Families in small homes eat as four on most days and as six when guests come. They want one piece of furniture that does both and also shows off glassware: an extending dining table on a single pedestal, where the pedestal is a small cabinet with a glazed door and the base is mirror-bright. Whatever makes the table longer must live inside it. One person should be able to change the length. The top should look like a thick pale slab.

It is used indoors, wiped daily, and stands on floors up to 5 mm out of true. It arrives flat-packed for two people with hand tools. We expect to sell 2,000 a year. The maker is a panel-furniture shop with a small metal bench. It has no money for moulds or press tools, and machines the faces of a board from one side only.

| Need | Target or limit |
|---|---|
| Length closed | at most 1,350 mm |
| Length added | at least 350 mm |
| Width of top | at most 900 mm |
| Height, for ordinary dining chairs | 740 to 780 mm |
| Base on the floor | at most 900 x 500 mm |
| Visible edge of top | at least 30 mm deep |
| Mass | at most 65 kg |
| Even load on top | 100 kg closed, 75 kg extended |
| Press 50 mm inside any edge, at any stage of opening | 400 N without tipping |
| Force to open or close | at most 50 N |
| Step at any joint in the top | at most 0.5 mm |
| Cabinet door opens | at least 90 degrees |
| Shelf load | 10 kg |
| Largest packed unit | 1,350 x 900 x 150 mm |
| Strength and safety | EN 12521 |
| Factory cost | at most €250 |

---

**Places at the table, and the worst moment**

A place needs about 600 mm of edge. Two a side make the closed top 1,200 mm long. A 400 mm leaf brings it to 1,600 mm, with two a side and one at each end. The width is 800 mm.

The worst moment is halfway through a change, when the halves are right out and someone leans on an end. EN 12521 is also about the table at its weakest, so I size for that state.

**Which way the top opens**

One half could stay fixed while the other moves. Even for the least added length, 350 mm, the moving half must travel about 375 mm, and its end then stands 975 mm from the middle. With feet 25 mm in from the ends of a 900 mm base and our weight, the table tips at about 395 N, just short of the 400 N asked, and the open top hangs off centre. That loses.

So both halves move, 250 mm each. The opening is 500 mm and leaves 50 mm at each side of the leaf, ample for fittings that project 12 mm.

Two independent pairs of slides would let a latched top drift along the table. I choose bought two-way slides, 900 mm long and 35 mm high, in which a cable loop makes the halves move equally and oppositely. A latched top then stays put without another lock.

**Where the leaf lives**

An 800 mm leaf does not stand in a 630 mm high cabinet. It goes under the top instead, in a tray 900 mm long, between two upright rails 444 mm apart. It slides in from the right end as far as a stop, and a turn button shuts the store with 2 mm of play.

The rail height follows from this. The leaf is 37 mm high with its felt, the rim and felt at the end of the top hang down 19 mm, and I want 3 mm between them. That makes 59 mm: a 57 mm rail and a 2 mm glide.

**A thick edge without the weight**

A solid top at the 30 mm limit would bring the table to about 69 kg. I use 18 mm MDF with 18 mm strips glued under the rim, for a 36 mm edge. A 1 mm ABS band covers the joint between the layers.

The table holds about 0.059 m³ of MDF, which is 44 kg at 750 kg/m³. Pine, glass, steel and fittings bring it to about 61 kg.

**Carrying a half that hangs out**

Eight PTFE-faced glides on the rails carry the top. Closed, the middle of each half lies between its glides at 150 and 435 mm, so an even load does not need the slides.

Pulled out, a half pivots on the glides at 435 mm. A 400 N press acts 800 mm from the middle, so the moment is 400 x 365 = 146 N·m, or about 156 N·m with the half's own weight. At that line the board sees 156,000 / (798 x 18² / 6) = 3.6 MPa.

The slides hold the inner edge down through four folded angles of 2 mm steel. If the press is at a corner and the board twists, the nearer rail may take nearly all of it: up to about 1.8 kN on its end glide and 220 N·m level with the cabinet's end. Alone, at 18 x 57 mm, it would see about 23 MPa. Glued and screwed to the tray board, it works with it as an angle: with 100 mm of that board's width it sees about 9 MPa, against about 20 MPa for MDF in bending.

**Seams that close flat**

Each seam has three brass pins, 5.9 mm thick, in 6.4 mm sockets. All pins point the same way along the table, so the halves also mate without the leaf. A steel tongue under the middle of each seam slides beneath the neighbouring board, whose lower edge is bevelled by 1.5 mm to let it in.

Four conical studs drop the leaf between the rails from up to 6 mm aside. Two bought locks per seam draw it shut. Their hooks are shallow wedges that hold by friction.

**Cabinet, door and mirror base**

The cabinet is 580 x 360 x 630 mm with 50 mm round corners. Bent board would need a mould, so the corners are posts of pine quarter-round moulding. Screws hold poorly in end grain, so M6 bolts from the tray and the plinth meet steel cross dowels in the posts.

Each 18 mm side panel is dowelled and glued between two posts. The 15 mm back joins the sides with cams and dowels and resists racking. The shelf rests on four steel pins.

The door is an MDF frame round a 5 mm tempered fluted pane. Flutes blur what stands behind them, so a sample must prove that glassware still shows; if not, the pane must be plain. It sits between the posts on concealed cup hinges that open 100 degrees. A magnet holds it shut.

The plinth is 900 x 500 mm, all that the brief allows: a 22 mm MDF core under a folded, polished skin of 1 mm stainless steel. Levelling feet stand at 425 and 220 mm from the middle. Turned out by 5 mm, each still has 11.5 mm of thread in its insert. On 800 x 450 mm, with feet at 375 and 195 mm, the extended table would tip at 570 x 375 / 375 = 570 N at an end and 570 x 195 / 155 = 717 N at a long edge, which many adults exceed by sitting there. The larger plinth costs some toe room.

**Making 2,000 a year within the cost**

Cost rules out solid hardwood and stone. Boards are routed from MDF in stock thicknesses, from one face only, and then painted. Edge holes, and the screw holes under the tray board, are drilled in a jig. The top also gets clear lacquer. One routed board serves both halves, and the four angles are identical. Straight strips and rails are sawn.

Steel parts are laser-cut, and folded where needed, so they need no press tool. Pins, sockets, studs and knob are turned from brass bar. Slides, locks, hinges, glides, catch, feet and glass are bought.

**What is set at the factory and what at home**

The halves must line up on their slides, so the factory builds tray, slides and halves as one unit. The halves lie on the glides while the angles are screwed up; wide holes allow the setting.

At home the buyer fits the feet, joins the cabinet sides to the back, bolts the cabinet to the plinth, and adds shelf and door. The top goes on and is pulled open for four bolts. These stand just inside the edges of the halves, where there is 59 mm of height, so they are 55 mm long. The leaf goes in last. Two people need only screwdrivers and a 4 mm hexagon key.

**Check against the brief**

| Target | Verdict |
|---|---|
| Length closed, added | Met: 1,200 and 400 mm |
| Width, height | Met: 800 and 760 mm |
| Base | Met at nominal size: 900 x 500 mm; the folds must be toleranced inward only |
| Visible edge | Met: 36 mm |
| Mass | Not yet sure: about 61 kg by sum against 65, without paint; MDF at 800 kg/m³ would add 3 kg, so a painted table must be weighed |
| Even load | To be tested; designed for 100 kg closed, 75 kg extended |
| 400 N near an edge | Table: met by sum. Halves out and leaf removed (540 N of table): 540 x 425 / 375 = 612 N at an end, 540 x 220 / 130 = 914 N at a long edge. Leaf: missed while it lies loose, as it tips on its glides at about 50 x 231 / 119 = 97 N until the halves close on it. A catch on each rail must hold it from the moment it is laid on, against (400 x 119 - 50 x 231) / 462 = 78 N; how it clears the stored leaf, and still lets the closing halves push the laid one to the middle, has to be worked out |
| Opening force | To be tested: about 35 N at a friction of 0.1 |
| Change by one person | To be tried with the leaf catches: pulling one half moves both, and the leaf weighs about 5 kg |
| Step at joints | To be tested: pin play allows 0.25 mm, and board tolerance adds to it |
| Daily wiping | To be tested: at the seams only the finish keeps water out of the MDF |
| Door | Met: 100 degrees |
| Shelf | Met by sum: 10 kg over the 480 mm between the pins gives 6,000 / (306 x 15² / 6) = 0.5 MPa |
| Largest unit | Met: 1,200 x 800 x 107 mm before wrapping |
| EN 12521 | Strength: missed by estimate with 60 kg slides, if the nearer one takes most of a corner press (130 N on a ball against 93 N). The rest: to be tested |
| Cost | Not costed; served by painted MDF, pine moulding, shared parts and bought fittings. Parts and labour must be priced against €250 before release |

Weak spots remain. An adult sitting on an end or a long edge can still tip the table: extended, it tips at 590 x 425 / 325 = 772 N at an end and 590 x 220 / 130 = 998 N at a long edge. So can a lighter one with the halves out, when an end tips at 540 x 425 / 375 = 612 N. This stays open: the base is as large as the brief allows, so the client has still to be asked whether it may grow or the table may weigh more. With the halves out, a 400 N press at a corner puts an estimated 70 N on the worst slide ball if both slides share it, but up to 130 N if the nearer one takes most, against about 93 N at the slide's rating. This is the first thing to test, together with the end glide on that side, whose 1.8 kN then puts 11 MPa on 157 mm² of its MDF rail and 16 MPa on 113 mm² of the half above. If either dents, the end glides must be made longer. By this estimate the balls need a rating of 60 x 130 / 93 = 84 kg on each half, so the slide must be one rated for at least 100 kg; its height and price have to be checked. Knee room is modest: the cabinet stands 220 mm in from the long edge, and the knob takes 24 mm of that. Four people must try it seated, and the cabinet must be narrowed if their knees meet it. Changing the length needs 1,700 mm of free floor for the top, and 1,250 mm to the right of the middle to slide the leaf out.

The model that follows has neither of these yet, and both hold up its release:

- catches for the loose leaf
- stronger slides

design.py (build123d, millimetres) builds the pieces and their assembly, and ends with product, the parts list, where each made piece names the folder of its shop programs. Its other words: bodies: what moves as one, the first standing still; joins: how the copies of a body hold; joints: a tree, each at 0 in the pose drawn; holds_by: the pair that keeps a setting, or hand, or load; loose: taken away before the rest moves; stops: copies that meet at the end of a range; loops: pins that close a linkage; couples: gears, screws, belts and cables; cables: drawn only; order: each copy with the way it comes from, and how far; show: about six seconds of the product at work; comes_out: pulls right out; carries: the load of its use; yearly: how many are made in a year; spec: the ratings, loads, sizes and flows of such a product; turn: leaves its place by turning. Part 1 of 2:

FILE: design.py
"""Extending dining table: two sliding halves and a leaf on a glazed cabinet."""
from math import acos, asin, cos, degrees, hypot, radians, sin, sqrt, tan

from build123d import *


UP, DOWN, LEFT, RIGHT, FRONT, BACK = (0, 0, 1), (0, 0, -1), (-1, 0, 0), (1, 0, 0), (0, -1, 0), (0, 1, 0)
SIDES = (-1, 1)
LOW = (Align.CENTER, Align.CENTER, Align.MIN)
HIGH = (Align.CENTER, Align.CENTER, Align.MAX)

# Stock and fasteners
BOARD, THIN_BOARD, STEEL = 18, 15, 2
SCREW_D, SCREW_L, SCREW_HEAD, SCREW_HOLE = 4, 16, 8, 4.5
PILOT, PILOT_DEPTH = 2.8, 15
DOWEL_D, DOWEL_L, DOWEL_DEPTH = 8, 30, 16
BOLT_D, BOLT_HOLE, BOLT_SINK = 6, 6.6, 13.5  # M6, with the countersink of ISO 10642
PLINTH_BOLT_L, BOLT_DEPTH, BOLT_WASHER = 60, 42, 1.6
TRAY_BOLT_L = 55  # shorter than the tray is deep, so that it goes in under a fitted half
BARREL_D, BARREL_L, BARREL_AT = 10, 20, 30  # M6 cross dowel, and its place from a post's end
CAM_D, CAM_DEPTH, CAM_SET, CAM_PITCH = 15, 12, 24, 500  # standard 15 mm cam fitting
CAM_HEAD, CAM_NECK, CAM_GRIP = 6.5, 3.6, 4  # its stud's head and neck, and where the cam bears
CAM_THREAD, CAM_THREAD_L, CAM_PILOT = 6, 15, 4.2

# Plinth
PLINTH_L, PLINTH_W, CORE_T, SKIN_T = 900, 500, 22, 1
SKIN_GAP, SKIN_R = 0.3, 2  # between the flanges at a corner, and on their tips
FOOT_D, FOOT_H, FOOT_X, FOOT_Y = 20, 12, 425, 220
FOOT_THREAD, FOOT_PITCH, FOOT_PAD = 8, 1.25, 9  # M8 levelling foot
INSERT_D, INSERT_L, INSERT_FLANGE, INSERT_FLANGE_T = 11, 15, 18, 1.5

# Cabinet
CAB_L, CAB_W, CAB_H, POST_R = 580, 360, 630, 50
BOLT_X, BOLT_Y = 261, 150
POST_FLAT, BACK_SET, SIDE_DOWEL_PITCH = 30, 3, 200
SHELF_FRONT = -145
SHELF_PLAY, NOTCH_PLAY, NOTCH_R = 1, 3, 8
SHELF_PIN_D, SHELF_PIN_HOLE, SHELF_PIN_L, SHELF_PIN_Y = 5, 4.9, 20, 140  # 5 mm shelf pin
SPOON_W, SPOON_T, SPOON_COLLAR = 7, 2, 8
HEAD_W, HEAD_T = 40, 12  # strip over the door

# Door
DOOR_GAP, FRAME, FLUTE_PITCH, KNOB_D = 2.5, 50, 12, 22
REBATE, REBATE_DEPTH, REBATE_R = 7, 12, 3
PANE_T, PANE_PLAY, FLUTE_H = 5, 1, 1
DOOR_DOWELS = (12, 31)  # from a rail's outer edge
CUP_D, CUP_DEPTH, CUP_SET, CUP_PITCH, CUP_OFFSET = 35, 13, 21.5, 48, 6  # standard 35 mm cup hinge
PLATE_SET, PLATE_PITCH = 37, 32  # 32 mm system, for hinge plates and catch
HINGE_SET = PLATE_SET + BOARD + 1  # an inset door's plates are set from its back
HINGE_PITCH, DOOR_OPEN, ARM_H, LINK_W, LINK_PIN = 440, 100, 14, 4, 2.5
DOVETAIL_H, CLIP_BARB = 8, 0.5  # a hinge's arm slides on its plate and clips behind it
# The links of a hinge: pin in the arm, pin in the cup (both from the door's front corner) and bow
OUTER_LINK = (Vector(24, 27.5), Vector(8, 20.5), 4)
INNER_LINK = (Vector(32, 10), Vector(14.5, 11.5), 2)
CATCH_Z, STRIKE_SET = 70, 12  # above the door's middle, and in from its edge
KNOB_L, KNOB_STEM, KNOB_HEAD = 24, 10, 9
KNOB_THREAD, KNOB_DRILL, KNOB_BORE = 10, 3.3, 13  # M4

# Tray and runners
TRAY_L, TRAY_W, RAIL_H = 900, 480, 57
GLIDE, GLIDE_D, GLIDE_X = 2, 15, (150, 435)  # the top and the leaf bear on glides in the rails
SPIGOT_D, SPIGOT_HOLE, SPIGOT_L = 4.9, 5, 7  # of a glide
RAIL_SCREW_X, RAIL_SCREW_L = (-375, -125, 125, 375), 40
RUN_H, RUN_T, TRAVEL = 35, 12.7, 250  # 35 mm table slide, 1/2 inch side space
BALL_D, BALL_PITCH, RACE_Z, WINDOW_PITCH = 5, 10, 13.2, 25
RUN_WALL, RUN_WEB, RUN_STOP, RACE_Y, LIP_Y, CAGE_L, CAGE_X = 2, 4, 3, 6.5, 9.2, 300, 280
PULLEY_D, PULLEY_X, CABLE_D, CABLE_Y = 15, 440, 1.2, 4.5  # the slide's own cable loop
RUN_SCREW_X, RUN_ACCESS = (40, 120, 275, 340, 410), 9
CARRIER_L, CARRIER_W, CARRIER_R, CARRIER_SET = 440, 23, 3, 5
CARRIER_HOLE = 5.5  # wide, so that a half can be set across its runners
CARRIER_TAP_X, CARRIER_SCREW_X, CARRIER_SCREW_Y = (-185, 0, 185), (-200, -140, 140, 200), 14
STOP_L, STOP_PITCH, STORE_PLAY = 300, 200, 2  # the stored leaf lies between a stop and a turn button
BUTTON_L, BUTTON_W, BUTTON_SCREW_L, WAVE_GAP = 60, 14, 25, 0.5
FELT_L, FELT_W, FELT_T = 380, 20, 1

# Top
TOP_W, HALF_L, LEAF_L, END_R, CORNER_R = 800, 600, 400, 3200, 30
BAND_T, STRIP_W, STRIP_L = 1, 30, 530  # edge band and rim strips
PIN_PITCH, PIN_D, PIN_L = 360, 5.9, 12
PIN_BORE, PIN_DEPTH, SHANK_D, SHANK_L, LEAD = 7.9, 14.5, 8, 14, 0.5  # knurled shanks and their lead-in
SOCKET_D, SOCKET_L = 6.4, 14
EDGE_BEVEL = 1.5  # under a joint edge, leads the tongue in
STUD_X, STUD_D, STUD_TIP, STUD_L, STUD_CONE, STUD_SHANK, STUD_PLAY = 160, 14, 2, 15, 10, 12, 0.5
TONGUE_W, TONGUE_L, TONGUE_TAPER = 36, 10, 20
ALIGN_W, ALIGN_L, ALIGN_SET, ALIGN_PITCH, ALIGN_PLAY = 76, 30, 16, 58, 0.5  # tongue and notch plates

# Table locks
LATCH_Y, LATCH_SET, BASE_W, BASE_SCREW_X = 322, 16, 20, (-20, -40)
LATCH_TURN, LATCH_SPARE = 115, 20  # degrees until a seam is shut, and more to take up tolerance and wear
CLAW_W, CLAW_RISE, CLAW_ROOT, CLAW_TIP = 8, 3, -48, 42  # the claw is off centre by its rise; its ends in degrees
HUB, RIVET_D, HOOK_DROP, LEVER_L, LEVER_ANGLE, THUMB = 14, 8, 3, 42, 205, 12
LUG_D, LUG_R, LUG_ANGLE = 3, 9.5, 45  # stops the hook both ways

# Sizes that follow
CAB_Z = FOOT_H + CORE_T + SKIN_T
CAB_MID = CAB_Z + CAB_H / 2
SHELF_Z = CAB_MID + SPOON_T / 2
TRAY_Z = CAB_Z + CAB_H
RAIL_Z = TRAY_Z + BOARD
TOP_Z = RAIL_Z + RAIL_H + GLIDE  # underside of the top boards
RUN_Z = RAIL_Z + RAIL_H - RUN_H / 2
RAIL_Y = (TRAY_W - BOARD) / 2
POST_X, POST_Y = CAB_L / 2 - POST_R, CAB_W / 2 - POST_R  # centre of a post's round
SIDE_W, BACK_L = 2 * (POST_Y - POST_FLAT), 2 * POST_X
BACK_Y = CAB_W / 2 - BACK_SET - THIN_BOARD / 2
DOOR_W, DOOR_H = 2 * (POST_X - DOOR_GAP), CAB_H - HEAD_T - 2 * DOOR_GAP
DOOR_Z = CAB_Z + DOOR_GAP + DOOR_H / 2
WINDOW_W, WINDOW_H = DOOR_W - 2 * FRAME, DOOR_H - 2 * FRAME
REBATE_W, REBATE_H = WINDOW_W + 2 * REBATE, WINDOW_H + 2 * REBATE
REBATE_RUN = REBATE_H + 2 * REBATE_R  # a stile's rebate runs on past the pane's corners
BEAD_T = REBATE_DEPTH - PANE_T
CORE_L, CORE_W = PLINTH_L - 4 * SKIN_T, PLINTH_W - 4 * SKIN_T
CARRIER_X, CARRIER_Y = CARRIER_SET + CARRIER_L / 2, TRAY_W / 2 + RUN_T
CARRIER_H = GLIDE + RUN_H
STOP_X = TRAY_L / 2 - TOP_W - STORE_PLAY - BOARD / 2
STUD_Y = TRAY_W / 2 - BOARD - STUD_PLAY - STUD_D / 2
GAP = TRAVEL - LEAF_L / 2
FOOT_IN, FOOT_OUT = FOOT_H - FOOT_PAD - INSERT_FLANGE_T, INSERT_L + INSERT_FLANGE_T  # to the flange, and off the thread
CAM_ENTRY = CAM_SET - CAM_D / 4  # depth of the edge hole that opens into a cam's bore


def on(facing, x=0, y=0, z=0):
    """A place on a face, with its z axis pointing out of that face."""
    return Plane((x, y, z), x_dir=BACK if facing[0] else RIGHT, z_dir=facing).location


# Hole patterns, in the coordinates of the piece that has them
FEET = [on(DOWN, i * FOOT_X, j * FOOT_Y) for i in SIDES for j in SIDES]
PLINTH_BOLTS = [on(DOWN, i * BOLT_X, j * BOLT_Y) for i in SIDES for j in SIDES]
TRAY_BOLTS = [on(UP, i * BOLT_X, j * BOLT_Y, BOARD) for i in SIDES for j in SIDES]
STOP_SCREWS = [on(DOWN, 0, j * STOP_PITCH / 2) for j in SIDES]
TRAY_SCREWS = [on(DOWN, x, j * RAIL_Y) for j in SIDES for x in RAIL_SCREW_X] + [Pos(STOP_X, 0) * p for p in STOP_SCREWS]
TRAY_BUTTON = on(RIGHT, TRAY_L / 2, 0, BOARD / 2)
POST_BOLTS = [on((0, 0, k), BOLT_X - POST_X, BOLT_Y - POST_Y, k * CAB_H / 2) for k in SIDES]
POST_BARRELS = [on(LEFT, 0, BOLT_Y - POST_Y, k * (CAB_H / 2 - BARREL_AT)) for k in SIDES]
POST_DOWELS = [on(FRONT, POST_R - BOARD / 2, -POST_FLAT, k * SIDE_DOWEL_PITCH) for k in (-1, 0, 1)]
POST_STUDS = [on(LEFT, 0, BACK_Y - POST_Y, k * CAM_PITCH / 2) for k in SIDES]
POST_SHELF_PIN = on(LEFT, 0, SHELF_PIN_Y - POST_Y)
POST_BACK_DOWEL = on(LEFT, 0, BACK_Y - POST_Y)
POST_HINGES = [on(LEFT, 0, POST_R - HINGE_SET, DOOR_Z - CAB_MID + (k * HINGE_PITCH + j * PLATE_PITCH) / 2)
               for k in SIDES for j in SIDES]
POST_CATCH = [on(LEFT, 0, POST_R - PLATE_SET, CAB_MID - DOOR_Z - CATCH_Z + j * PLATE_PITCH / 2) for j in SIDES]
SIDE_DOWELS = [on((0, j, 0), BOARD / 2, j * SIDE_W / 2, k * SIDE_DOWEL_PITCH) for j in SIDES for k in (-1, 0, 1)]
BACK_CAMS = [on(FRONT, i * (BACK_L / 2 - CAM_SET), -THIN_BOARD / 2, k * CAM_PITCH / 2) * Rot(0, 0, 90 - 90 * i)
             for i in SIDES for k in SIDES]
STILE_DOWELS = [on(RIGHT, FRAME, BOARD / 2, k * (DOOR_H / 2 - z)) for k in SIDES for z in DOOR_DOWELS]
STILE_CUPS = [on(BACK, CUP_SET, BOARD, k * HINGE_PITCH / 2) for k in SIDES]
CUP_SCREWS = [cup * Pos(CUP_OFFSET, j * CUP_PITCH / 2) for cup in STILE_CUPS for j in SIDES]
STILE_STRIKE = on(BACK, STRIKE_SET, BOARD, -CATCH_Z)
PLATE_HOLES = [Pos(0, j * PLATE_PITCH / 2) for j in SIDES]
RAIL_PILOTS = [on(BACK, i * x, BOARD / 2, RUN_Z - RAIL_Z) for i in SIDES for x in RUN_SCREW_X]
RAIL_GLIDES = [on(UP, i * x, 0, RAIL_H) for i in SIDES for x in GLIDE_X]
RUNNER_HOLES = [on(BACK, i * x, RUN_WALL) for i in SIDES for x in RUN_SCREW_X]
CARRIER_TAPS = [on(BACK, x, STEEL, RUN_Z - TOP_Z) for x in CARRIER_TAP_X]
CARRIER_HOLES = [on(DOWN, x, CARRIER_SCREW_Y) for x in CARRIER_SCREW_X]
HALF_CARRIERS = [Pos(CARRIER_X, j * CARRIER_Y) * Rot(0, 0, 90 - 90 * j) for j in SIDES]
LEAF_STUDS = [on(DOWN, i * STUD_X, j * STUD_Y) for i in SIDES for j in SIDES]
# A joint edge lies at x = 0, with its board toward +x and the board's underside at z = 0
LEAF_EDGES = [Rot(0, 0, turn) * Pos(-LEAF_L / 2, 0) for turn in (0, 180)]
EDGE_PINS = [on(LEFT, 0, j * PIN_PITCH, BOARD / 2) for j in (-1, 0, 1)]
EDGE_LATCHES = [Pos(LATCH_SET, j * LATCH_Y) * Rot(0, 0, 180) for j in SIDES]
BASE_HOLES = [on(DOWN, x) for x in BASE_SCREW_X]
ALIGN_HOLES = [on(DOWN, ALIGN_SET, j * ALIGN_PITCH / 2) for j in SIDES]
EDGE_PILOTS = ALIGN_HOLES + [latch * p for latch in EDGE_LATCHES for p in BASE_HOLES]


def holes(places, d, depth=None):
    with Locations(*places):
        Hole(d / 2, depth)


def sunk_holes(places):
    with Locations(*places):
        CounterSinkHole(SCREW_HOLE / 2, SCREW_HEAD / 2, counter_sink_angle=90)


def rounded(corners):
    """A face from corners (x, y, radius)."""
    with BuildSketch(mode=Mode.PRIVATE) as face:
        with BuildLine():
            FilletPolyline(*[c[:2] for c in corners], radius=[c[2] for c in corners], close=True)
        make_face()
    return face.sketch


def turned(profile):
    """A round piece from corners (r, z, radius)."""
    with BuildPart() as piece:
        with BuildSketch(Plane.XZ):
            add(rounded(profile))
        revolve(axis=Axis.Z)
    return piece.part


def block(length, width, height):
    with BuildPart() as piece:
        Box(length, width, height, align=LOW)
    return piece.part


# ---------------------------------------------------------------- plinth

def make_plinth_core():
    with BuildPart() as core:
        Box(CORE_L, CORE_W, CORE_T, align=LOW)
        holes(PLINTH_BOLTS, BOLT_HOLE)
        holes(FEET, INSERT_D, INSERT_L + 3)
    return core.part


def make_plinth_skin():
    """A shallow pan, open below; the long flanges cover the ends of the short ones."""
    with BuildPart() as skin:
        for plane, span, bend_l, flange_l in ((Plane.YZ, PLINTH_W, CORE_L, PLINTH_L),
                                              (Plane.XZ, PLINTH_L, CORE_W, PLINTH_W - 2 * (SKIN_T + SKIN_GAP))):
            with BuildSketch(plane):
                RectangleRounded(span, 2 * (CORE_T + SKIN_T), 2 * SKIN_T)
                RectangleRounded(span - 2 * SKIN_T, 2 * CORE_T, SKIN_T, mode=Mode.SUBTRACT)
                split(bisect_by=Plane.ZX)
            extrude(amount=bend_l / 2, both=True)
            with BuildSketch(plane):
                with GridLocations(span - SKIN_T, 0, 2, 1):
                    Rectangle(SKIN_T, CORE_T - SKIN_T, align=(Align.CENTER, Align.MIN))
            extrude(amount=flange_l / 2, both=True)
        fillet(skin.edges().group_by(Axis.Z)[0].group_by(SortBy.LENGTH)[0], SKIN_R)
        holes(PLINTH_BOLTS, BOLT_HOLE)
    return skin.part


# ---------------------------------------------------------------- cabinet

def corner_post(*patterns):
    """A length of quarter-round moulding, bolted at both ends; each pattern is (places, d, depth)."""
    with BuildPart() as post:
        with BuildSketch():
            with BuildLine():
                Polyline((0, POST_R), (0, -POST_FLAT), (POST_R, -POST_FLAT), (POST_R, 0))
                CenterArc((0, 0), POST_R, 0, 90)
            make_face()
        extrude(amount=CAB_H / 2, both=True)
        holes(POST_BARRELS, BARREL_D, BOLT_X - POST_X + BARREL_L / 2)
        holes(POST_BOLTS, BOLT_HOLE, BOLT_DEPTH)
        holes(POST_DOWELS, DOWEL_D, DOWEL_DEPTH)
        holes([POST_SHELF_PIN], SHELF_PIN_HOLE, SHELF_PIN_L / 2)
        for pattern in patterns:
            holes(*pattern)
    return post.part


def make_hinge_post():
    return corner_post((POST_HINGES, PILOT, PILOT_DEPTH))


def make_catch_post():
    return corner_post((POST_CATCH, PILOT, PILOT_DEPTH))


def make_rear_post():
    return corner_post((POST_STUDS, CAM_PILOT, CAM_THREAD_L + 1), ([POST_BACK_DOWEL], DOWEL_D, DOWEL_DEPTH))


def make_side_panel():
    with BuildPart() as side:
        Box(BOARD, SIDE_W, CAB_H, align=(Align.MIN, Align.CENTER, Align.CENTER))
        holes(SIDE_DOWELS, DOWEL_D, DOWEL_DEPTH)
    return side.part


def make_back_panel():
    with BuildPart() as back:
        Box(BACK_L, THIN_BOARD, CAB_H)
        holes(BACK_CAMS, CAM_D, CAM_DEPTH)
        holes([on((i, 0, 0), i * BACK_L / 2, 0, k * CAM_PITCH / 2) for i in SIDES for k in SIDES], DOWEL_D, CAM_ENTRY)
        holes([on((i, 0, 0), i * BACK_L / 2) for i in SIDES], DOWEL_D, DOWEL_DEPTH)
    return back.part


def make_shelf():
    """Its corners are notched round the posts."""
    end, rear = CAB_L / 2 - BOARD - SHELF_PLAY, BACK_Y - THIN_BOARD / 2 - SHELF_PLAY
    x, y = POST_X - NOTCH_PLAY, SIDE_W / 2 - NOTCH_PLAY
    right = [(x, SHELF_FRONT, 0), (x, -y, NOTCH_R), (end, -y, 0), (end, y, 0), (x, y, NOTCH_R), (x, rear, 0)]
    with BuildPart() as shelf:
        with BuildSketch():
            add(rounded(right + [(-u, v, r) for u, v, r in reversed(right)]))
        extrude(amount=THIN_BOARD)
    return shelf.part


# ---------------------------------------------------------------- door

def stile(*patterns):
    """Outer edge at x = 0, front at y = 0; the rebate for the pane is stopped at both ends."""
    with BuildPart() as piece:
        Box(FRAME, BOARD, DOOR_H, align=(Align.MIN, Align.MIN, Align.CENTER))
        with BuildSketch(Plane(on(BACK, DOOR_W / 2, BOARD))):
            RectangleRounded(REBATE_W, REBATE_RUN, REBATE_R)
        extrude(amount=-REBATE_DEPTH, mode=Mode.SUBTRACT)
        holes(STILE_DOWELS, DOWEL_D, DOWEL_DEPTH)
        for pattern in patterns:
            holes(*pattern)
    return piece.part


def make_hinge_stile():
    return stile((STILE_CUPS, CUP_D, CUP_DEPTH), (CUP_SCREWS, PILOT, PILOT_DEPTH))


def make_knob_stile():
    return stile(([on(BACK, FRAME / 2, BOARD)], SCREW_HOLE),
                 ([STILE_STRIKE * p for p in PLATE_HOLES], PILOT, PILOT_DEPTH))


def make_door_rail():
    with BuildPart() as rail:
        Box(WINDOW_W, BOARD, FRAME, align=(Align.CENTER, Align.MIN, Align.MIN))
        with Locations((0, BOARD, FRAME)):
            Box(WINDOW_W, 2 * REBATE_DEPTH, 2 * REBATE, mode=Mode.SUBTRACT)
        holes([on((i, 0, 0), i * WINDOW_W / 2, BOARD / 2, z) for i in SIDES for z in DOOR_DOWELS], DOWEL_D, DOWEL_DEPTH)
    return rail.part


def make_upright_bead():
    return block(REBATE_H, REBATE, BEAD_T)


def make_cross_bead():
    return block(WINDOW_W - PANE_PLAY, REBATE, BEAD_T)


KNOB = [(0, 0, 0), (KNOB_STEM / 2, 0, 0), (KNOB_STEM / 2, KNOB_L - KNOB_HEAD - 2, 4),
        (KNOB_D / 2, KNOB_L - KNOB_HEAD, 2), (KNOB_D / 2, KNOB_L - 2, 3), (KNOB_D / 6, KNOB_L, 20), (0, KNOB_L, 0)]


def make_knob():
    with BuildPart() as knob:
        add(turned(KNOB))
        holes([on(DOWN)], SCREW_D, KNOB_THREAD)  # M4
        holes([on(DOWN)], KNOB_DRILL, KNOB_BORE)
    return knob.part


# ---------------------------------------------------------------- tray

def make_sub_top():
    with BuildPart() as board:
        Box(TRAY_L, TRAY_W, BOARD, align=LOW)
        with Locations(*TRAY_BOLTS):
            CounterSinkHole(BOLT_HOLE / 2, BOLT_SINK / 2, counter_sink_angle=90)
        sunk_holes(TRAY_SCREWS)
        holes([TRAY_BUTTON], PILOT, BUTTON_SCREW_L)
    return board.part


def make_door_head():
    return block(DOOR_W, HEAD_W, HEAD_T)


def make_rail():
    """The slide goes on its +y face; the leaf is stored between the rails, slid in from the table's end."""
    with BuildPart() as rail:
        Box(TRAY_L, BOARD, RAIL_H, align=LOW)
        holes(RAIL_PILOTS, PILOT, PILOT_DEPTH)
        holes([on(DOWN, x) for x in RAIL_SCREW_X], PILOT, RAIL_SCREW_L - BOARD + 2)
        holes(RAIL_GLIDES, SPIGOT_HOLE, SPIGOT_L + 1)
    return rail.part

def make_leaf_stop():
    """Closes the far end of the leaf's store."""
    with BuildPart() as stop:
        Box(BOARD, STOP_L, STRIP_W, align=LOW)
        holes(STOP_SCREWS, PILOT, RAIL_SCREW_L - BOARD + 2)
    return stop.part


def make_carrier():
    """The angle between a runner's moving member and the half above it."""
    with BuildPart() as carrier:
        with BuildSketch(Plane.YZ):
            add(rounded([(0, 0, 2 * STEEL), (0, -CARRIER_H, 0), (STEEL, -CARRIER_H, 0),
                         (STEEL, -STEEL, STEEL), (CARRIER_W, -STEEL, 0), (CARRIER_W, 0, 0)]))
        extrude(amount=CARRIER_L / 2, both=True)
        fillet(carrier.edges().filter_by(Axis.Y).group_by(Axis.Z)[0]
               + carrier.edges().filter_by(Axis.Z).group_by(Axis.Y)[-1], CARRIER_R)
        holes(CARRIER_TAPS, SCREW_HOLE, 2 * STEEL)
        holes(CARRIER_HOLES, CARRIER_HOLE, 2 * STEEL)
    return carrier.part

# ---------------------------------------------------------------- top

BOW = asin((TOP_W / 2 - CORNER_R) / (END_R - CORNER_R))  # half the angle of the bowed end
CORNER_X = HALF_L - END_R + (END_R - CORNER_R) * cos(BOW)  # where the long edge ends


def half_outline(inset, start=0):
    """The plan of a half from x = start outward, drawn in by inset."""
    r, y = CORNER_R - inset, TOP_W / 2 - inset
    blend = Vector(CORNER_X + r * cos(BOW), y - r + r * sin(BOW))
    with BuildSketch(mode=Mode.PRIVATE) as plan:
        with BuildLine():
            Polyline((CORNER_X, -y), (start, -y), (start, y), (CORNER_X, y))
            RadiusArc((CORNER_X, y), blend, r)
            RadiusArc(blend, (blend.X, -blend.Y), END_R - inset)
            RadiusArc((blend.X, -blend.Y), (CORNER_X, -y), r)
        make_face()
    return plan.sketch


def make_top_half():
    """One board for both ends."""
    with BuildPart() as half:
        with BuildSketch():
            add(half_outline(BAND_T))
        extrude(amount=BOARD)
        chamfer(half.edges().group_by(Axis.Z)[0].sort_by(Axis.X)[0], EDGE_BEVEL)
        holes(EDGE_PINS, PIN_BORE, PIN_DEPTH)
        holes(EDGE_PILOTS + [c * p for c in HALF_CARRIERS for p in CARRIER_HOLES], PILOT, PILOT_DEPTH)
    return half.part


def make_leaf():
    with BuildPart() as leaf:
        Box(LEAF_L, TOP_W - 2 * BAND_T, BOARD, align=LOW)
        chamfer(leaf.edges().filter_by(Axis.Y).group_by(Axis.Z)[0], EDGE_BEVEL)
        holes([e * p for e in LEAF_EDGES for p in EDGE_PINS], PIN_BORE, PIN_DEPTH)
        holes([e * p for e in LEAF_EDGES for p in EDGE_PILOTS], PILOT, PILOT_DEPTH)
        holes(LEAF_STUDS, PIN_BORE, STUD_SHANK + 1)
    return leaf.part


def make_end_strip():
    with BuildPart() as strip:
        with BuildSketch():
            add(half_outline(BAND_T, STRIP_L))
        extrude(amount=BOARD)
    return strip.part


def make_side_strip():
    return block(STRIP_L, STRIP_W, BOARD)


def make_leaf_strip():
    return block(LEAF_L, STRIP_W, BOARD)


def make_half_band():
    with BuildPart() as band:
        with BuildSketch():
            add(half_outline(0))
            add(half_outline(BAND_T), mode=Mode.SUBTRACT)
        extrude(amount=BOARD, both=True)
    return band.part


def make_leaf_band():
    return block(LEAF_L, 2 * BOARD, BAND_T)


# ---------------------------------------------------------------- fittings of the seams

PIN = [(0, -SHANK_L, 0), (SHANK_D / 2 - LEAD, -SHANK_L, 0), (SHANK_D / 2, 2 * LEAD - SHANK_L, 0), (SHANK_D / 2, 0, 0),
       (PIN_D / 2, 0, 0), (PIN_D / 2, PIN_L, 2.5), (0, PIN_L, 0)]
SOCKET = [(SOCKET_D / 2, 0, 0), (SOCKET_D / 2, -SOCKET_L, 0), (SHANK_D / 2 - LEAD, -SOCKET_L, 0),
          (SHANK_D / 2, 2 * LEAD - SOCKET_L, 0), (SHANK_D / 2, 0, 0)]
STUD = [(0, -STUD_SHANK, 0), (SHANK_D / 2 - LEAD, -STUD_SHANK, 0), (SHANK_D / 2, 2 * LEAD - STUD_SHANK, 0),
        (SHANK_D / 2, 0, 0), (STUD_D / 2, 0, 0), (STUD_D / 2, STUD_L - STUD_CONE, 0), (STUD_TIP / 2, STUD_L, 1), (0, STUD_L, 0)]


def make_table_pin():
    return turned(PIN)


def make_pin_socket():
    return turned(SOCKET)


def make_leaf_stud():
    """The cones lead the leaf in between the rails; lengthwise the halves centre it as they close."""
    return turned(STUD)


def aligner(reach, play):
    """Corners of a plate whose tapered tongue (or notch) ends at x = reach."""
    def flank(x):
        return TONGUE_W / 2 + play - abs(x) * tan(radians(TONGUE_TAPER))
    side = [(reach, flank(reach), 2), (ALIGN_PLAY, flank(0), 2), (ALIGN_PLAY, ALIGN_W / 2, 3), (ALIGN_L, ALIGN_W / 2, 3)]
    return side + [(x, -y, r) for x, y, r in reversed(side)]


TONGUE = aligner(-TONGUE_L, 0)
NOTCH = aligner(TONGUE_L + 1, ALIGN_PLAY)


def align_plate(corners):
    with BuildPart() as plate:
        with BuildSketch():
            add(rounded(corners))
        extrude(amount=STEEL, dir=DOWN)
        holes(ALIGN_HOLES, SCREW_HOLE)
    return plate.part


def make_tongue_plate():
    return align_plate(TONGUE)


def make_notch_plate():
    return align_plate(NOTCH)


# ---------------------------------------------------------------- bought units

def make_latch_keeper():
    """A plate with the post that a hook draws on."""
    with BuildPart() as keeper:
        with BuildSketch():
            with Locations((BASE_SCREW_X[-1] / 2, 0)):
                RectangleRounded(BASE_W - BASE_SCREW_X[-1], BASE_W, 4)
        extrude(amount=STEEL, dir=DOWN)
        Cylinder(RIVET_D / 2, HOOK_DROP + 2 * STEEL, align=HIGH)
        sunk_holes([p * Pos(0, 0, STEEL) for p in BASE_HOLES])
    return keeper.part


def make_latch_base():
    """The same plate, with the hook's shouldered rivet and its lug."""
    with BuildPart() as base:
        add(make_latch_keeper())
        Cylinder(RIVET_D / 2 + 2, HOOK_DROP, align=HIGH)
        with Locations((0, 0, -HOOK_DROP - STEEL)):
            Cylinder(RIVET_D / 2 + 2, STEEL, align=HIGH)
        with PolarLocations(LUG_R, 1, LUG_ANGLE):
            Cylinder(LUG_D / 2, HOOK_DROP + STEEL, align=HIGH)
    return base.part


def make_latch_hook():
    """As locked. The claw is a 5 degree wedge that draws the keeper in until the seam is tight, and locks itself."""
    claw, throat = hypot(2 * LATCH_SET, CLAW_RISE) + RIVET_D / 2, RIVET_D + 4
    with BuildLine(mode=Mode.PRIVATE):
        mouth = CenterArc((0, CLAW_RISE), claw - throat / 2, -LATCH_SPARE - 7, 90)
        swing = CenterArc((0, 0), LUG_R, LUG_ANGLE - LATCH_SPARE, LATCH_TURN + LATCH_SPARE)
    with BuildPart() as hook:
        with BuildSketch(Plane.XY.offset(-HOOK_DROP)) as plan:
            with Locations((0, CLAW_RISE)):
                Circle(claw + CLAW_W)
            Polygon((0, 0), *[Vector(2 * claw, 0).rotate(Axis.Z, a) for a in (CLAW_ROOT, CLAW_TIP)], align=None, mode=Mode.INTERSECT)
            SlotArc(mouth, throat, mode=Mode.SUBTRACT)
            fillet(plan.vertices().filter_by(lambda v: abs(v.Y) > HUB), 2.5)
            Circle(HUB)
            with PolarLocations(LEVER_L / 2, 1, LEVER_ANGLE):
                RectangleRounded(LEVER_L, THUMB, 3)
            SlotArc(swing, LUG_D + 0.05, mode=Mode.SUBTRACT)
            Circle(RIVET_D / 2 + 0.05, mode=Mode.SUBTRACT)
        extrude(amount=STEEL, dir=DOWN)
        with BuildSketch(Plane.XY.offset(-HOOK_DROP)):
            with PolarLocations(LEVER_L - THUMB / 2 - 1, 1, LEVER_ANGLE):
                SlotOverall(THUMB, STEEL)
        extrude(amount=THUMB, dir=DOWN)
    return hook.part


def make_runner():
    """Fixed member of a two-way slide. A cable loop round its pulleys ties one slider to each run, so the halves
    move equally and oppositely, and a latched top cannot shift along the table."""
    with BuildPart() as runner:
        with BuildSketch(Plane.YZ):
            add(rounded([(0, -RUN_H / 2, 2), (10.5, -RUN_H / 2, 2), (10.5, RUN_H / 2, 2), (0, RUN_H / 2, 2)]))
            with Locations((RUN_WALL, 0)):
                Rectangle(LIP_Y - RUN_WALL, RUN_H - 2 * RUN_WALL, align=(Align.MIN, Align.CENTER), mode=Mode.SUBTRACT)
                Rectangle(RUN_T, RUN_H - 3 * RUN_WALL, align=(Align.MIN, Align.CENTER), mode=Mode.SUBTRACT)
        extrude(amount=TRAY_L / 2, both=True)
        with Locations(*[on(BACK, i * CAGE_X, RUN_WALL) for i in SIDES]):
            Box(CAGE_L, 2 * RACE_Z, 0.8, align=LOW)
            with GridLocations(0, 2 * RACE_Z, 1, 2):
                Box(CAGE_L, 0.8, RACE_Y - RUN_WALL, align=LOW)
        with Locations(*[on(BACK, i * CAGE_X, RACE_Y) for i in SIDES]):
            with GridLocations(BALL_PITCH, 2 * RACE_Z, CAGE_L // BALL_PITCH, 2):
                Sphere(BALL_D / 2, rotation=(90, 0, 0))
        with BuildSketch(*[Plane(on(BACK, i * (TRAVEL - GAP), RUN_WALL)) for i in SIDES]):
            with GridLocations(WINDOW_PITCH, 0, 4, 1):
                Rectangle(14, 5)
        extrude(amount=RUN_WALL, both=True, mode=Mode.SUBTRACT)
        with Locations(*RUNNER_HOLES):
            Cylinder(RUN_ACCESS / 2, RUN_WALL, align=LOW, mode=Mode.SUBTRACT)
        sunk_holes(RUNNER_HOLES)  # flush heads let the cages pass
        with Locations(*[on(BACK, i * PULLEY_X, RUN_WALL) for i in SIDES]):
            Cylinder((PULLEY_D - CABLE_D) / 2, 2 * (CABLE_Y - RUN_WALL), align=LOW)
        with Locations(*[on(BACK, i * (TRAVEL + CARRIER_SET + 1.5 * RUN_STOP), LIP_Y) for i in SIDES]):  # stops on the lips
            with GridLocations(0, 2 * RACE_Z + 1, 1, 2):
                Box(RUN_STOP, 3, 1.3, align=LOW)
    return runner.part


def make_slider():
    """Moving member, tapped M4 for the carrier."""
    end = (RUN_STOP - CARRIER_L) / 2
    with BuildPart() as slider:
        with BuildSketch(Plane.YZ):
            with Locations((RUN_T, 0)):
                Rectangle(9, 23, align=(Align.MAX, Align.CENTER))
            with Locations((RUN_T - RUN_WEB, 0)):
                Rectangle(9, 19, align=(Align.MAX, Align.CENTER), mode=Mode.SUBTRACT)
            with Locations(*[(RACE_Y, k * RACE_Z) for k in SIDES]):
                Circle(BALL_D / 2 + 0.05, mode=Mode.SUBTRACT)
        extrude(amount=CARRIER_L / 2, both=True)
        with Locations(on(BACK, end, RUN_T)):  # stop lug
            Box(RUN_STOP, 28, RUN_T - LIP_Y, align=HIGH)
        with Locations(on(BACK, end, RUN_T, PULLEY_D / 2)):  # cable clamp
            Box(RUN_STOP, 5, 9, align=HIGH)
        holes([on(BACK, x, RUN_T) for x in CARRIER_TAP_X], SCREW_D)
        holes([on(BACK, x - TRAVEL - CARRIER_X, RUN_T) for x in RUN_SCREW_X if x > TRAVEL], RUN_ACCESS)
    return slider.part


def make_glide():
    return turned([(0, -SPIGOT_L, 0), (SPIGOT_D / 2, -SPIGOT_L, 0), (SPIGOT_D / 2, 0, 0), (GLIDE_D / 2, 0, 0),
                   (GLIDE_D / 2, GLIDE, 1.5), (0, GLIDE, 0)])


def make_turn_button():
    """Level, it lets the leaf pass; upright, it shuts the store."""
    with BuildPart() as button:
        with BuildSketch():
            SlotOverall(BUTTON_L, BUTTON_W)
            Circle(SCREW_D / 2 + 0.1, mode=Mode.SUBTRACT)
        extrude(amount=STEEL)
    return button.part


def link_turn(opening):
    """Degrees that the outer links turn while the door opens so far."""
    (a, c, _), (b, d, _) = OUTER_LINK, INNER_LINK
    reach = b - (d - c).rotate(Axis.Z, -opening) - a
    outer, inner = (c - a).length, (d - b).length
    return (c - a).get_angle(reach) - degrees(acos((outer ** 2 + reach.length ** 2 - inner ** 2) / (2 * outer * reach.length)))


LINK_TURN = link_turn(DOOR_OPEN)
PLATE_SEAT = on(RIGHT, -DOOR_GAP, HINGE_SET)


def link_plan(start, end, bow):
    with BuildSketch(mode=Mode.PRIVATE) as plan:
        with BuildLine(mode=Mode.PRIVATE):
            arc = SagittaArc(start, end, bow)
        SlotArc(arc, LINK_W)
    return plan.sketch


def make_link(shape, *layers):
    """Leaves of a link, each (z, thickness), with its pins."""
    with BuildPart() as link:
        for z, thickness in layers:
            with BuildSketch(Plane.XY.offset(z)):
                add(link_plan(*shape))
            extrude(amount=thickness / 2, both=True)
        for pin, length in zip(shape, (ARM_H, ARM_H + 4)):
            with Locations(pin):
                Cylinder(LINK_PIN / 2, length)
    return link.part


def make_hinge_cup():
    """About the door's front corner; its rim meets the outer link and stops the door."""
    rim = OUTER_LINK[1]
    with BuildPart() as cup:
        with Locations(on(BACK, CUP_SET, BOARD)):
            Cylinder(CUP_D / 2 - 0.1, CUP_DEPTH - 0.2, align=HIGH)
            Cylinder(CUP_D / 2 + 1.5, STEEL, align=LOW)
        with BuildSketch(Plane(on(BACK, CUP_SET + CUP_OFFSET, BOARD))):
            SlotCenterToCenter(CUP_PITCH, 16, rotation=90)
            with GridLocations(0, CUP_PITCH, 1, 2):
                Circle(SCREW_HOLE / 2, mode=Mode.SUBTRACT)
        extrude(amount=STEEL)
        with Locations(rim):
            Cylinder(3, ARM_H + 4)
        with BuildSketch():
            with Locations((CUP_SET - 0.5, BOARD - CUP_DEPTH + 1)):
                Rectangle(30, CUP_D, align=(Align.CENTER, Align.MIN))
            with Locations(rim):
                Circle(3.1)
            add(link_plan(*OUTER_LINK).rotate(Axis(rim, UP), LINK_TURN + DOOR_OPEN))
        extrude(amount=ARM_H / 2 + 0.1, both=True, mode=Mode.SUBTRACT)
        with Locations(rim, INNER_LINK[1]):
            Cylinder(LINK_PIN / 2 + 0.02, ARM_H + 4.2, mode=Mode.SUBTRACT)
    return cup.part


def dovetail(height):
    with BuildPart() as boss:
        with BuildSketch(Plane(PLATE_SEAT * Rot(0, 90, 0))):
            Polygon((0, -3.5), (0, 3.5), (-height, 3.5 + height / 4), (-height, -3.5 - height / 4), align=None)
        extrude(amount=PLATE_PITCH / 2, both=True)
    return boss.part


def make_hinge_plate():
    with BuildPart() as plate:
        add(dovetail(DOVETAIL_H))
        with BuildSketch(Plane(PLATE_SEAT)):
            SlotCenterToCenter(PLATE_PITCH, 16, rotation=90)
            with Locations(*PLATE_HOLES):
                Circle(SCREW_HOLE / 2, mode=Mode.SUBTRACT)
        extrude(amount=STEEL)
    return plate.part


def make_hinge_arm():
    """Cranked for an inset door; the links lie between its cheeks, and its tail clips on the plate."""
    nose, knee, tail = INNER_LINK[0], OUTER_LINK[0], Vector(STEEL - DOOR_GAP, HINGE_SET - PLATE_PITCH / 2 - 2)
    with BuildPart() as arm:
        with BuildSketch():
            for a, b in ((nose, knee), (knee, tail + Vector(9, 6))):
                SlotCenterPoint((a + b) / 2, b, 6)
            with Locations(tail):
                Rectangle(12, PLATE_PITCH + 4, align=Align.MIN)
        extrude(amount=ARM_H / 2, both=True)
        Box(4 * CUP_D, 2 * (knee.Y + 6), ARM_H - 3.8, mode=Mode.SUBTRACT)
        with Locations(nose, knee):
            Hole(LINK_PIN / 2 + 0.02)
        add(dovetail(DOVETAIL_H), mode=Mode.SUBTRACT)
        with Locations((0, PLATE_PITCH)):
            add(dovetail(DOVETAIL_H - CLIP_BARB), mode=Mode.SUBTRACT)
    return arm.part


def make_strike():
    with BuildPart() as strike:
        with BuildSketch():
            SlotCenterToCenter(PLATE_PITCH, 14, rotation=90)
        extrude(amount=STEEL)
        holes(PLATE_HOLES, SCREW_HOLE)
    return strike.part


def make_catch():
    """Its magnet faces +x, toward the strike."""
    with BuildPart() as catch:
        add(make_strike())
        with Locations((PLATE_SET - BOARD - STEEL, 0)):
            Box(24, 22, 20, align=(Align.MAX, Align.CENTER, Align.MIN))
    return catch.part


def make_pane():
    width, height = REBATE_W - 2 * PANE_PLAY, REBATE_H - 2 * PANE_PLAY
    count = round(width / FLUTE_PITCH)
    with BuildPart() as pane:
        with BuildSketch():
            with BuildLine():
                Polyline((-width / 2, FLUTE_H), (-width / 2, PANE_T), (width / 2, PANE_T), (width / 2, FLUTE_H))
                for i in range(count):
                    x = width * ((i + 0.5) / count - 0.5)
                    ThreePointArc((x - width / count / 2, FLUTE_H), (x, 0), (x + width / count / 2, FLUTE_H))
            make_face()
        extrude(amount=height / 2, both=True)
    return pane.part


def make_cam():
    """As locked, with the stud coming from +x; a quarter turn back frees it."""
    with BuildPart() as cam:
        Cylinder(CAM_D / 2 - 0.1, CAM_DEPTH - 0.2, align=HIGH)
        with Locations((0, 0, -THIN_BOARD / 2)):
            with Locations((0, 0, CAM_HEAD / 2 + 0.3)):
                Cylinder(sqrt(CAM_GRIP ** 2 + CAM_HEAD ** 2 / 4), CAM_DEPTH, align=HIGH, mode=Mode.SUBTRACT)
            with Locations((-2, -2)):
                Box(CAM_D, CAM_D, 4, align=(Align.MIN, Align.MIN, Align.CENTER), mode=Mode.SUBTRACT)
            Box(4, CAM_D, CAM_DEPTH, align=(Align.CENTER, Align.MIN, Align.MAX), mode=Mode.SUBTRACT)
        Box(8, 1.2, 4, mode=Mode.SUBTRACT)
    return cam.part


def make_cam_stud():
    neck, head = CAM_SET - CAM_D / 2 - 1, CAM_SET - CAM_GRIP
    return turned([(0, -CAM_THREAD_L, 0), (CAM_PILOT / 2, -CAM_THREAD_L, 0), (CAM_THREAD / 2, 1 - CAM_THREAD_L, 0),
                   (CAM_THREAD / 2, 0, 0), (3.8, 0, 0), (3.8, neck, 0), (CAM_NECK / 2, neck, 0),
                   (CAM_NECK / 2, head, 0), (CAM_HEAD / 2, head, 0), (CAM_HEAD / 2, head + 2.5, 0), (0, head + 2.5, 0)])


def make_cross_dowel():
    with BuildPart() as barrel:
        Cylinder(BARREL_D / 2 - 0.05, BARREL_L)
        holes([on(BACK)], BOLT_D, BARREL_D)
        with Locations((0, 0, BARREL_L / 2)):
            Box(1.2, BARREL_D, 4, mode=Mode.SUBTRACT)
    return barrel.part


def make_shelf_pin():
    """Spoon type: the shelf lies on its flat end, and the shelf's edge traps its collar."""
    with BuildPart() as pin:
        Cylinder(SHELF_PIN_D / 2, SHELF_PIN_L / 2, align=HIGH)
        Box(SPOON_W, SPOON_T, SHELF_PIN_L / 2, align=LOW)
        fillet(pin.edges().filter_by(Axis.Y).group_by(Axis.Z)[-1], 3)
        Cylinder(SPOON_COLLAR / 2, NOTCH_PLAY - SHELF_PLAY, align=LOW)
    return pin.part


def make_foot():
    stud, pad = FOOT_THREAD / 2, FOOT_H - FOOT_PAD
    return turned([(0, -INSERT_L, 0), (stud, -INSERT_L, 0), (stud, pad, 0), (FOOT_D / 2, pad, 0),
                   (FOOT_D / 2, FOOT_H, 2), (0, FOOT_H, 0)])


def make_foot_insert():
    """Knocked in; its flange carries the table's weight."""
    bore, barbs = FOOT_THREAD / 2, INSERT_D / 2 + 0.05
    return turned([(bore, -INSERT_L, 0), (barbs, -INSERT_L, 0), (barbs, 0, 0), (INSERT_FLANGE / 2, 0, 0),
                   (INSERT_FLANGE / 2, INSERT_FLANGE_T, 0), (bore, INSERT_FLANGE_T, 0)])


def ring(bore, outside, thickness):
    return turned([(bore / 2, 0, 0), (outside / 2, 0, 0), (outside / 2, thickness, 0), (bore / 2, thickness, 0)])


def make_dowel():
    with BuildPart() as dowel:
        Cylinder(DOWEL_D / 2 - 0.05, DOWEL_L)
        chamfer(dowel.edges().filter_by(GeomType.CIRCLE), 1)
    return dowel.part

def screw(d, length, head_d, head_h, point=0, sunk=False, key=0):
    """Pan head on z = 0, or sunk head under it; cross recess, or a socket for a hexagon key."""
    shank = [(0, -length, 0), (0.2 if point else d / 2 - 0.5, -length, 0), (d / 2, (point or 0.5) - length, 0)]
    head = ([(d / 2, (d - head_d) / 2, 0), (head_d / 2, 0, 0), (0, 0, 0)] if sunk else
            [(d / 2, 0, 0), (head_d / 2, 0, 0), (head_d / 2, head_h, head_h / 2), (0, head_h, 0)])
    with BuildPart() as piece:
        add(turned(shank + head))
        with BuildSketch(Plane.XY.offset(head_h)):
            if key:
                RegularPolygon(key / 2, 6, major_radius=False)
            else:
                Rectangle(d, 1)
                Rectangle(1, d)
        extrude(amount=-d / 3, mode=Mode.SUBTRACT)
    return piece.part


# ---------------------------------------------------------------- where things stand

FLIPS = [Rot(0, 0, 180), Rot(0, 180, 0), Rot(180, 0, 0), Rot()]  # left front, left rear, right front, right rear
TURNS = [Rot(0, 0, 180), Rot()]  # left or front, right or rear
PLINTH, TRAY, LEAF = Pos(0, 0, FOOT_H), Pos(0, 0, TRAY_Z), Pos(0, 0, TOP_Z)
POSTS = [Pos(0, 0, CAB_MID) * flip * Pos(POST_X, POST_Y) for flip in FLIPS]
SIDE_PANELS = [turn * Pos(CAB_L / 2 - BOARD, 0, CAB_MID) for turn in TURNS]
BACK_PANEL = Pos(0, BACK_Y, CAB_MID)

DOOR = Pos(0, -CAB_W / 2, DOOR_Z)
DOOR_FLIPS = [DOOR, DOOR * Rot(0, 180, 0)]
STILES = [flip * Pos(-DOOR_W / 2, 0) for flip in DOOR_FLIPS]
HINGES = [STILES[0] * Pos(0, 0, k * HINGE_PITCH / 2) for k in SIDES]
RAILS = [turn * Pos(0, RAIL_Y, RAIL_Z) for turn in TURNS]
RUNNERS = [turn * Pos(0, TRAY_W / 2, RUN_Z) for turn in TURNS]
SLIDERS = [Pos(0, 0, RUN_Z) * flip * Pos(TRAVEL + CARRIER_X, TRAY_W / 2) for flip in FLIPS]
HALVES = [turn * Pos(TRAVEL, 0, TOP_Z) for turn in TURNS]
CARRIERS = [half * c for half in HALVES for c in HALF_CARRIERS]
PIN_EDGES, SOCKET_EDGES = [HALVES[0], LEAF * LEAF_EDGES[1]], [HALVES[1], LEAF * LEAF_EDGES[0]]
LATCHES = [edge * p for edge in PIN_EDGES for p in EDGE_LATCHES]
KEEPERS = [edge * p for edge in SOCKET_EDGES for p in EDGE_LATCHES]
STRIP_Y = TOP_W / 2 - BAND_T - STRIP_W / 2

if __name__ == "__main__":
    rear_post, side_panel, door_rail, rail = make_rear_post(), make_side_panel(), make_door_rail(), make_rail()
    top_half, end_strip, side_strip, half_band = make_top_half(), make_end_strip(), make_side_strip(), make_half_band()
    leaf_strip, leaf_band, upright_bead, cross_bead = make_leaf_strip(), make_leaf_band(), make_upright_bead(), make_cross_bead()
    pin, socket, stud, tongue, notch = make_table_pin(), make_pin_socket(), make_leaf_stud(), make_tongue_plate(), make_notch_plate()
    base, hook, keeper, glide = make_latch_base(), make_latch_hook(), make_latch_keeper(), make_glide()
    carrier, runner, slider, cup, arm = make_carrier(), make_runner(), make_slider(), make_hinge_cup(), make_hinge_arm()
    outer_link, inner_link = make_link(OUTER_LINK, (-4, 2), (4, 2)), make_link(INNER_LINK, (0, 5.8))
    hinge_plate, felt = make_hinge_plate(), block(FELT_L, FELT_W, FELT_T)
    cam, cam_stud, barrel, foot = make_cam(), make_cam_stud(), make_cross_dowel(), make_foot()
    dowel, shelf_pin, insert = make_dowel(), make_shelf_pin(), make_foot_insert()
    bolt_washer = ring(6.4, 18, BOLT_WASHER)
    plinth_bolt = screw(BOLT_D, PLINTH_BOLT_L, 10.5, 3.3, key=4)
    tray_bolt = screw(BOLT_D, TRAY_BOLT_L, 13.4, 0, sunk=True, key=4)
    wood_screw, button_screw = screw(SCREW_D, SCREW_L, SCREW_HEAD, 3, 4), screw(SCREW_D, BUTTON_SCREW_L, SCREW_HEAD, 3, 4)
    sunk_screw = screw(SCREW_D, SCREW_L, SCREW_HEAD, 0, 4.8, sunk=True)
    rail_screw = screw(SCREW_D, RAIL_SCREW_L, SCREW_HEAD, 0, 4.8, sunk=True)
    carrier_screw, knob_screw = screw(SCREW_D, 6, SCREW_HEAD, 3.1), screw(SCREW_D, 25, SCREW_HEAD, 3.1)
    plate = Pos(0, 0, STEEL)  # a screw's head bears on a plate
    bead = Pos(0, BOARD) * Rot(90, 0, 0)

    assembly = Compound(children=[
        PLINTH * make_plinth_core(),  # Plinth core-1
        PLINTH * make_plinth_skin(),  # Plinth skin-1
        *[PLINTH * p * insert for p in FEET],  # Foot insert
        *[PLINTH * p * foot for p in FEET],  # Foot
        *[PLINTH * p * bolt_washer for p in PLINTH_BOLTS],  # Bolt washer
        *[PLINTH * p * Pos(0, 0, BOLT_WASHER) * plinth_bolt for p in PLINTH_BOLTS],  # Plinth bolt
        POSTS[0] * make_hinge_post(),  # Hinge post-1
        POSTS[2] * make_catch_post(),  # Catch post-1
        *[post * rear_post for post in POSTS[1::2]],  # Rear post
        *[side * side_panel for side in SIDE_PANELS],  # Side panel
        *[post * p * dowel for post in POSTS for p in POST_DOWELS],  # Side dowel
        *[post * p * Pos(0, 0, POST_X - BOLT_X) * barrel for post in POSTS for p in POST_BARRELS],  # Cross dowel
        BACK_PANEL * make_back_panel(),  # Back panel-1
        *[post * POST_BACK_DOWEL * dowel for post in POSTS[1::2]],  # Back dowel
        *[post * p * cam_stud for post, step in zip(POSTS[1::2], SIDES) for p in POST_STUDS[::step]],  # Cam stud
        *[BACK_PANEL * p * cam for p in BACK_CAMS],  # Cam
        *[post * POST_SHELF_PIN * shelf_pin for post in POSTS],  # Shelf pin
        Pos(0, 0, SHELF_Z) * make_shelf(),  # Shelf-1
        STILES[0] * make_hinge_stile(),  # Hinge stile-1
        STILES[1] * make_knob_stile(),  # Knob stile-1
        *[flip * Pos(0, 0, -DOOR_H / 2) * door_rail for flip in DOOR_FLIPS],  # Door rail
        *[place * p * dowel for place in STILES for p in STILE_DOWELS],  # Door dowel
        DOOR * Pos(0, BOARD - REBATE_DEPTH) * make_pane(),  # Pane-1
        *[flip * Pos((REBATE - REBATE_W) / 2, 0) * bead * Rot(0, 0, 90) * upright_bead for flip in DOOR_FLIPS],  # Upright bead
        *[flip * Pos(0, 0, (REBATE - REBATE_H) / 2) * bead * cross_bead for flip in DOOR_FLIPS],  # Cross bead
        STILES[1] * on(FRONT, FRAME / 2) * make_knob(),  # Knob-1
        STILES[1] * on(BACK, FRAME / 2, BOARD) * knob_screw,  # Knob screw-1
        STILES[1] * STILE_STRIKE * make_strike(),  # Strike-1
        *[STILES[1] * STILE_STRIKE * p * plate * wood_screw for p in PLATE_HOLES],  # Strike screw
        POSTS[2] * POST_CATCH[0] * Pos(0, -PLATE_PITCH / 2) * make_catch(),  # Catch-1
        *[POSTS[2] * p * plate * wood_screw for p in POST_CATCH],  # Catch screw
        *[place * cup for place in HINGES],  # Hinge cup
        *[place * arm for place in HINGES],  # Hinge arm
        *[place * outer_link for place in HINGES],  # Outer link
        *[place * inner_link for place in HINGES],  # Inner link
        *[place * hinge_plate for place in HINGES],  # Hinge plate
        *[STILES[0] * p * plate * wood_screw for p in CUP_SCREWS],  # Cup screw
        *[POSTS[0] * p * plate * wood_screw for p in POST_HINGES],  # Arm screw
        TRAY * make_sub_top(),  # Sub-top-1
        TRAY * Pos(0, (HEAD_W - CAB_W) / 2, -HEAD_T) * make_door_head(),  # Door head-1
        *[TRAY * p * tray_bolt for p in TRAY_BOLTS],  # Tray bolt
        *[place * rail for place in RAILS],  # Rail
        *[TRAY * p * rail_screw for p in TRAY_SCREWS],  # Rail screw
        *[place * p * glide for place in RAILS for p in RAIL_GLIDES],  # Glide
        Pos(STOP_X, 0, RAIL_Z) * make_leaf_stop(),  # Leaf stop-1
        TRAY * TRAY_BUTTON * make_turn_button(),  # Turn button-1
        TRAY * TRAY_BUTTON * plate * ring(4.3, 9, WAVE_GAP),  # Wave washer-1
        TRAY * TRAY_BUTTON * plate * Pos(0, 0, WAVE_GAP) * button_screw,  # Button screw-1
        *[place * runner for place in RUNNERS],  # Runner
        *[place * slider for place in SLIDERS],  # Slider
        *[place * p * sunk_screw for place in RUNNERS for p in RUNNER_HOLES],  # Runner screw
        *[place * carrier for place in CARRIERS],  # Carrier
        *[place * p * carrier_screw for place in CARRIERS for p in CARRIER_TAPS],  # Carrier screw
        *[place * p * plate * wood_screw for place in CARRIERS for p in CARRIER_HOLES],  # Top screw
        *[half * top_half for half in HALVES],  # Top half
        *[half * Pos(0, 0, -BOARD) * end_strip for half in HALVES],  # End strip
        *[half * Pos(STRIP_L / 2, j * STRIP_Y, -BOARD) * side_strip for half in HALVES for j in SIDES],  # Side strip
        *[half * half_band for half in HALVES],  # Half band
        *[half * on(DOWN, HALF_L - FELT_W, 0, -BOARD) * Rot(0, 0, 90) * felt for half in HALVES],  # End felt
        LEAF * make_leaf(),  # Leaf-1
        *[LEAF * Pos(0, j * STRIP_Y, -BOARD) * leaf_strip for j in SIDES],  # Leaf strip
        *[LEAF * on((0, j, 0), 0, j * (TOP_W / 2 - BAND_T)) * leaf_band for j in SIDES],  # Leaf band
        *[LEAF * on(DOWN, 0, j * STRIP_Y, -BOARD) * felt for j in SIDES],  # Leaf felt
        *[LEAF * p * stud for p in LEAF_STUDS],  # Leaf stud
        *[edge * p * pin for edge in PIN_EDGES for p in EDGE_PINS],  # Table pin
        *[edge * p * socket for edge in SOCKET_EDGES for p in EDGE_PINS],  # Pin socket
        *[edge * tongue for edge in PIN_EDGES],  # Tongue plate
        *[edge * notch for edge in SOCKET_EDGES],  # Notch plate
        *[edge * p * plate * wood_screw for edge in PIN_EDGES + SOCKET_EDGES for p in ALIGN_HOLES],  # Plate screw
        *[place * base for place in LATCHES],  # Latch base
        *[place * Rot(0, 0, -LATCH_TURN) * hook for place in LATCHES],  # Latch hook
        *[place * keeper for place in KEEPERS],  # Latch keeper
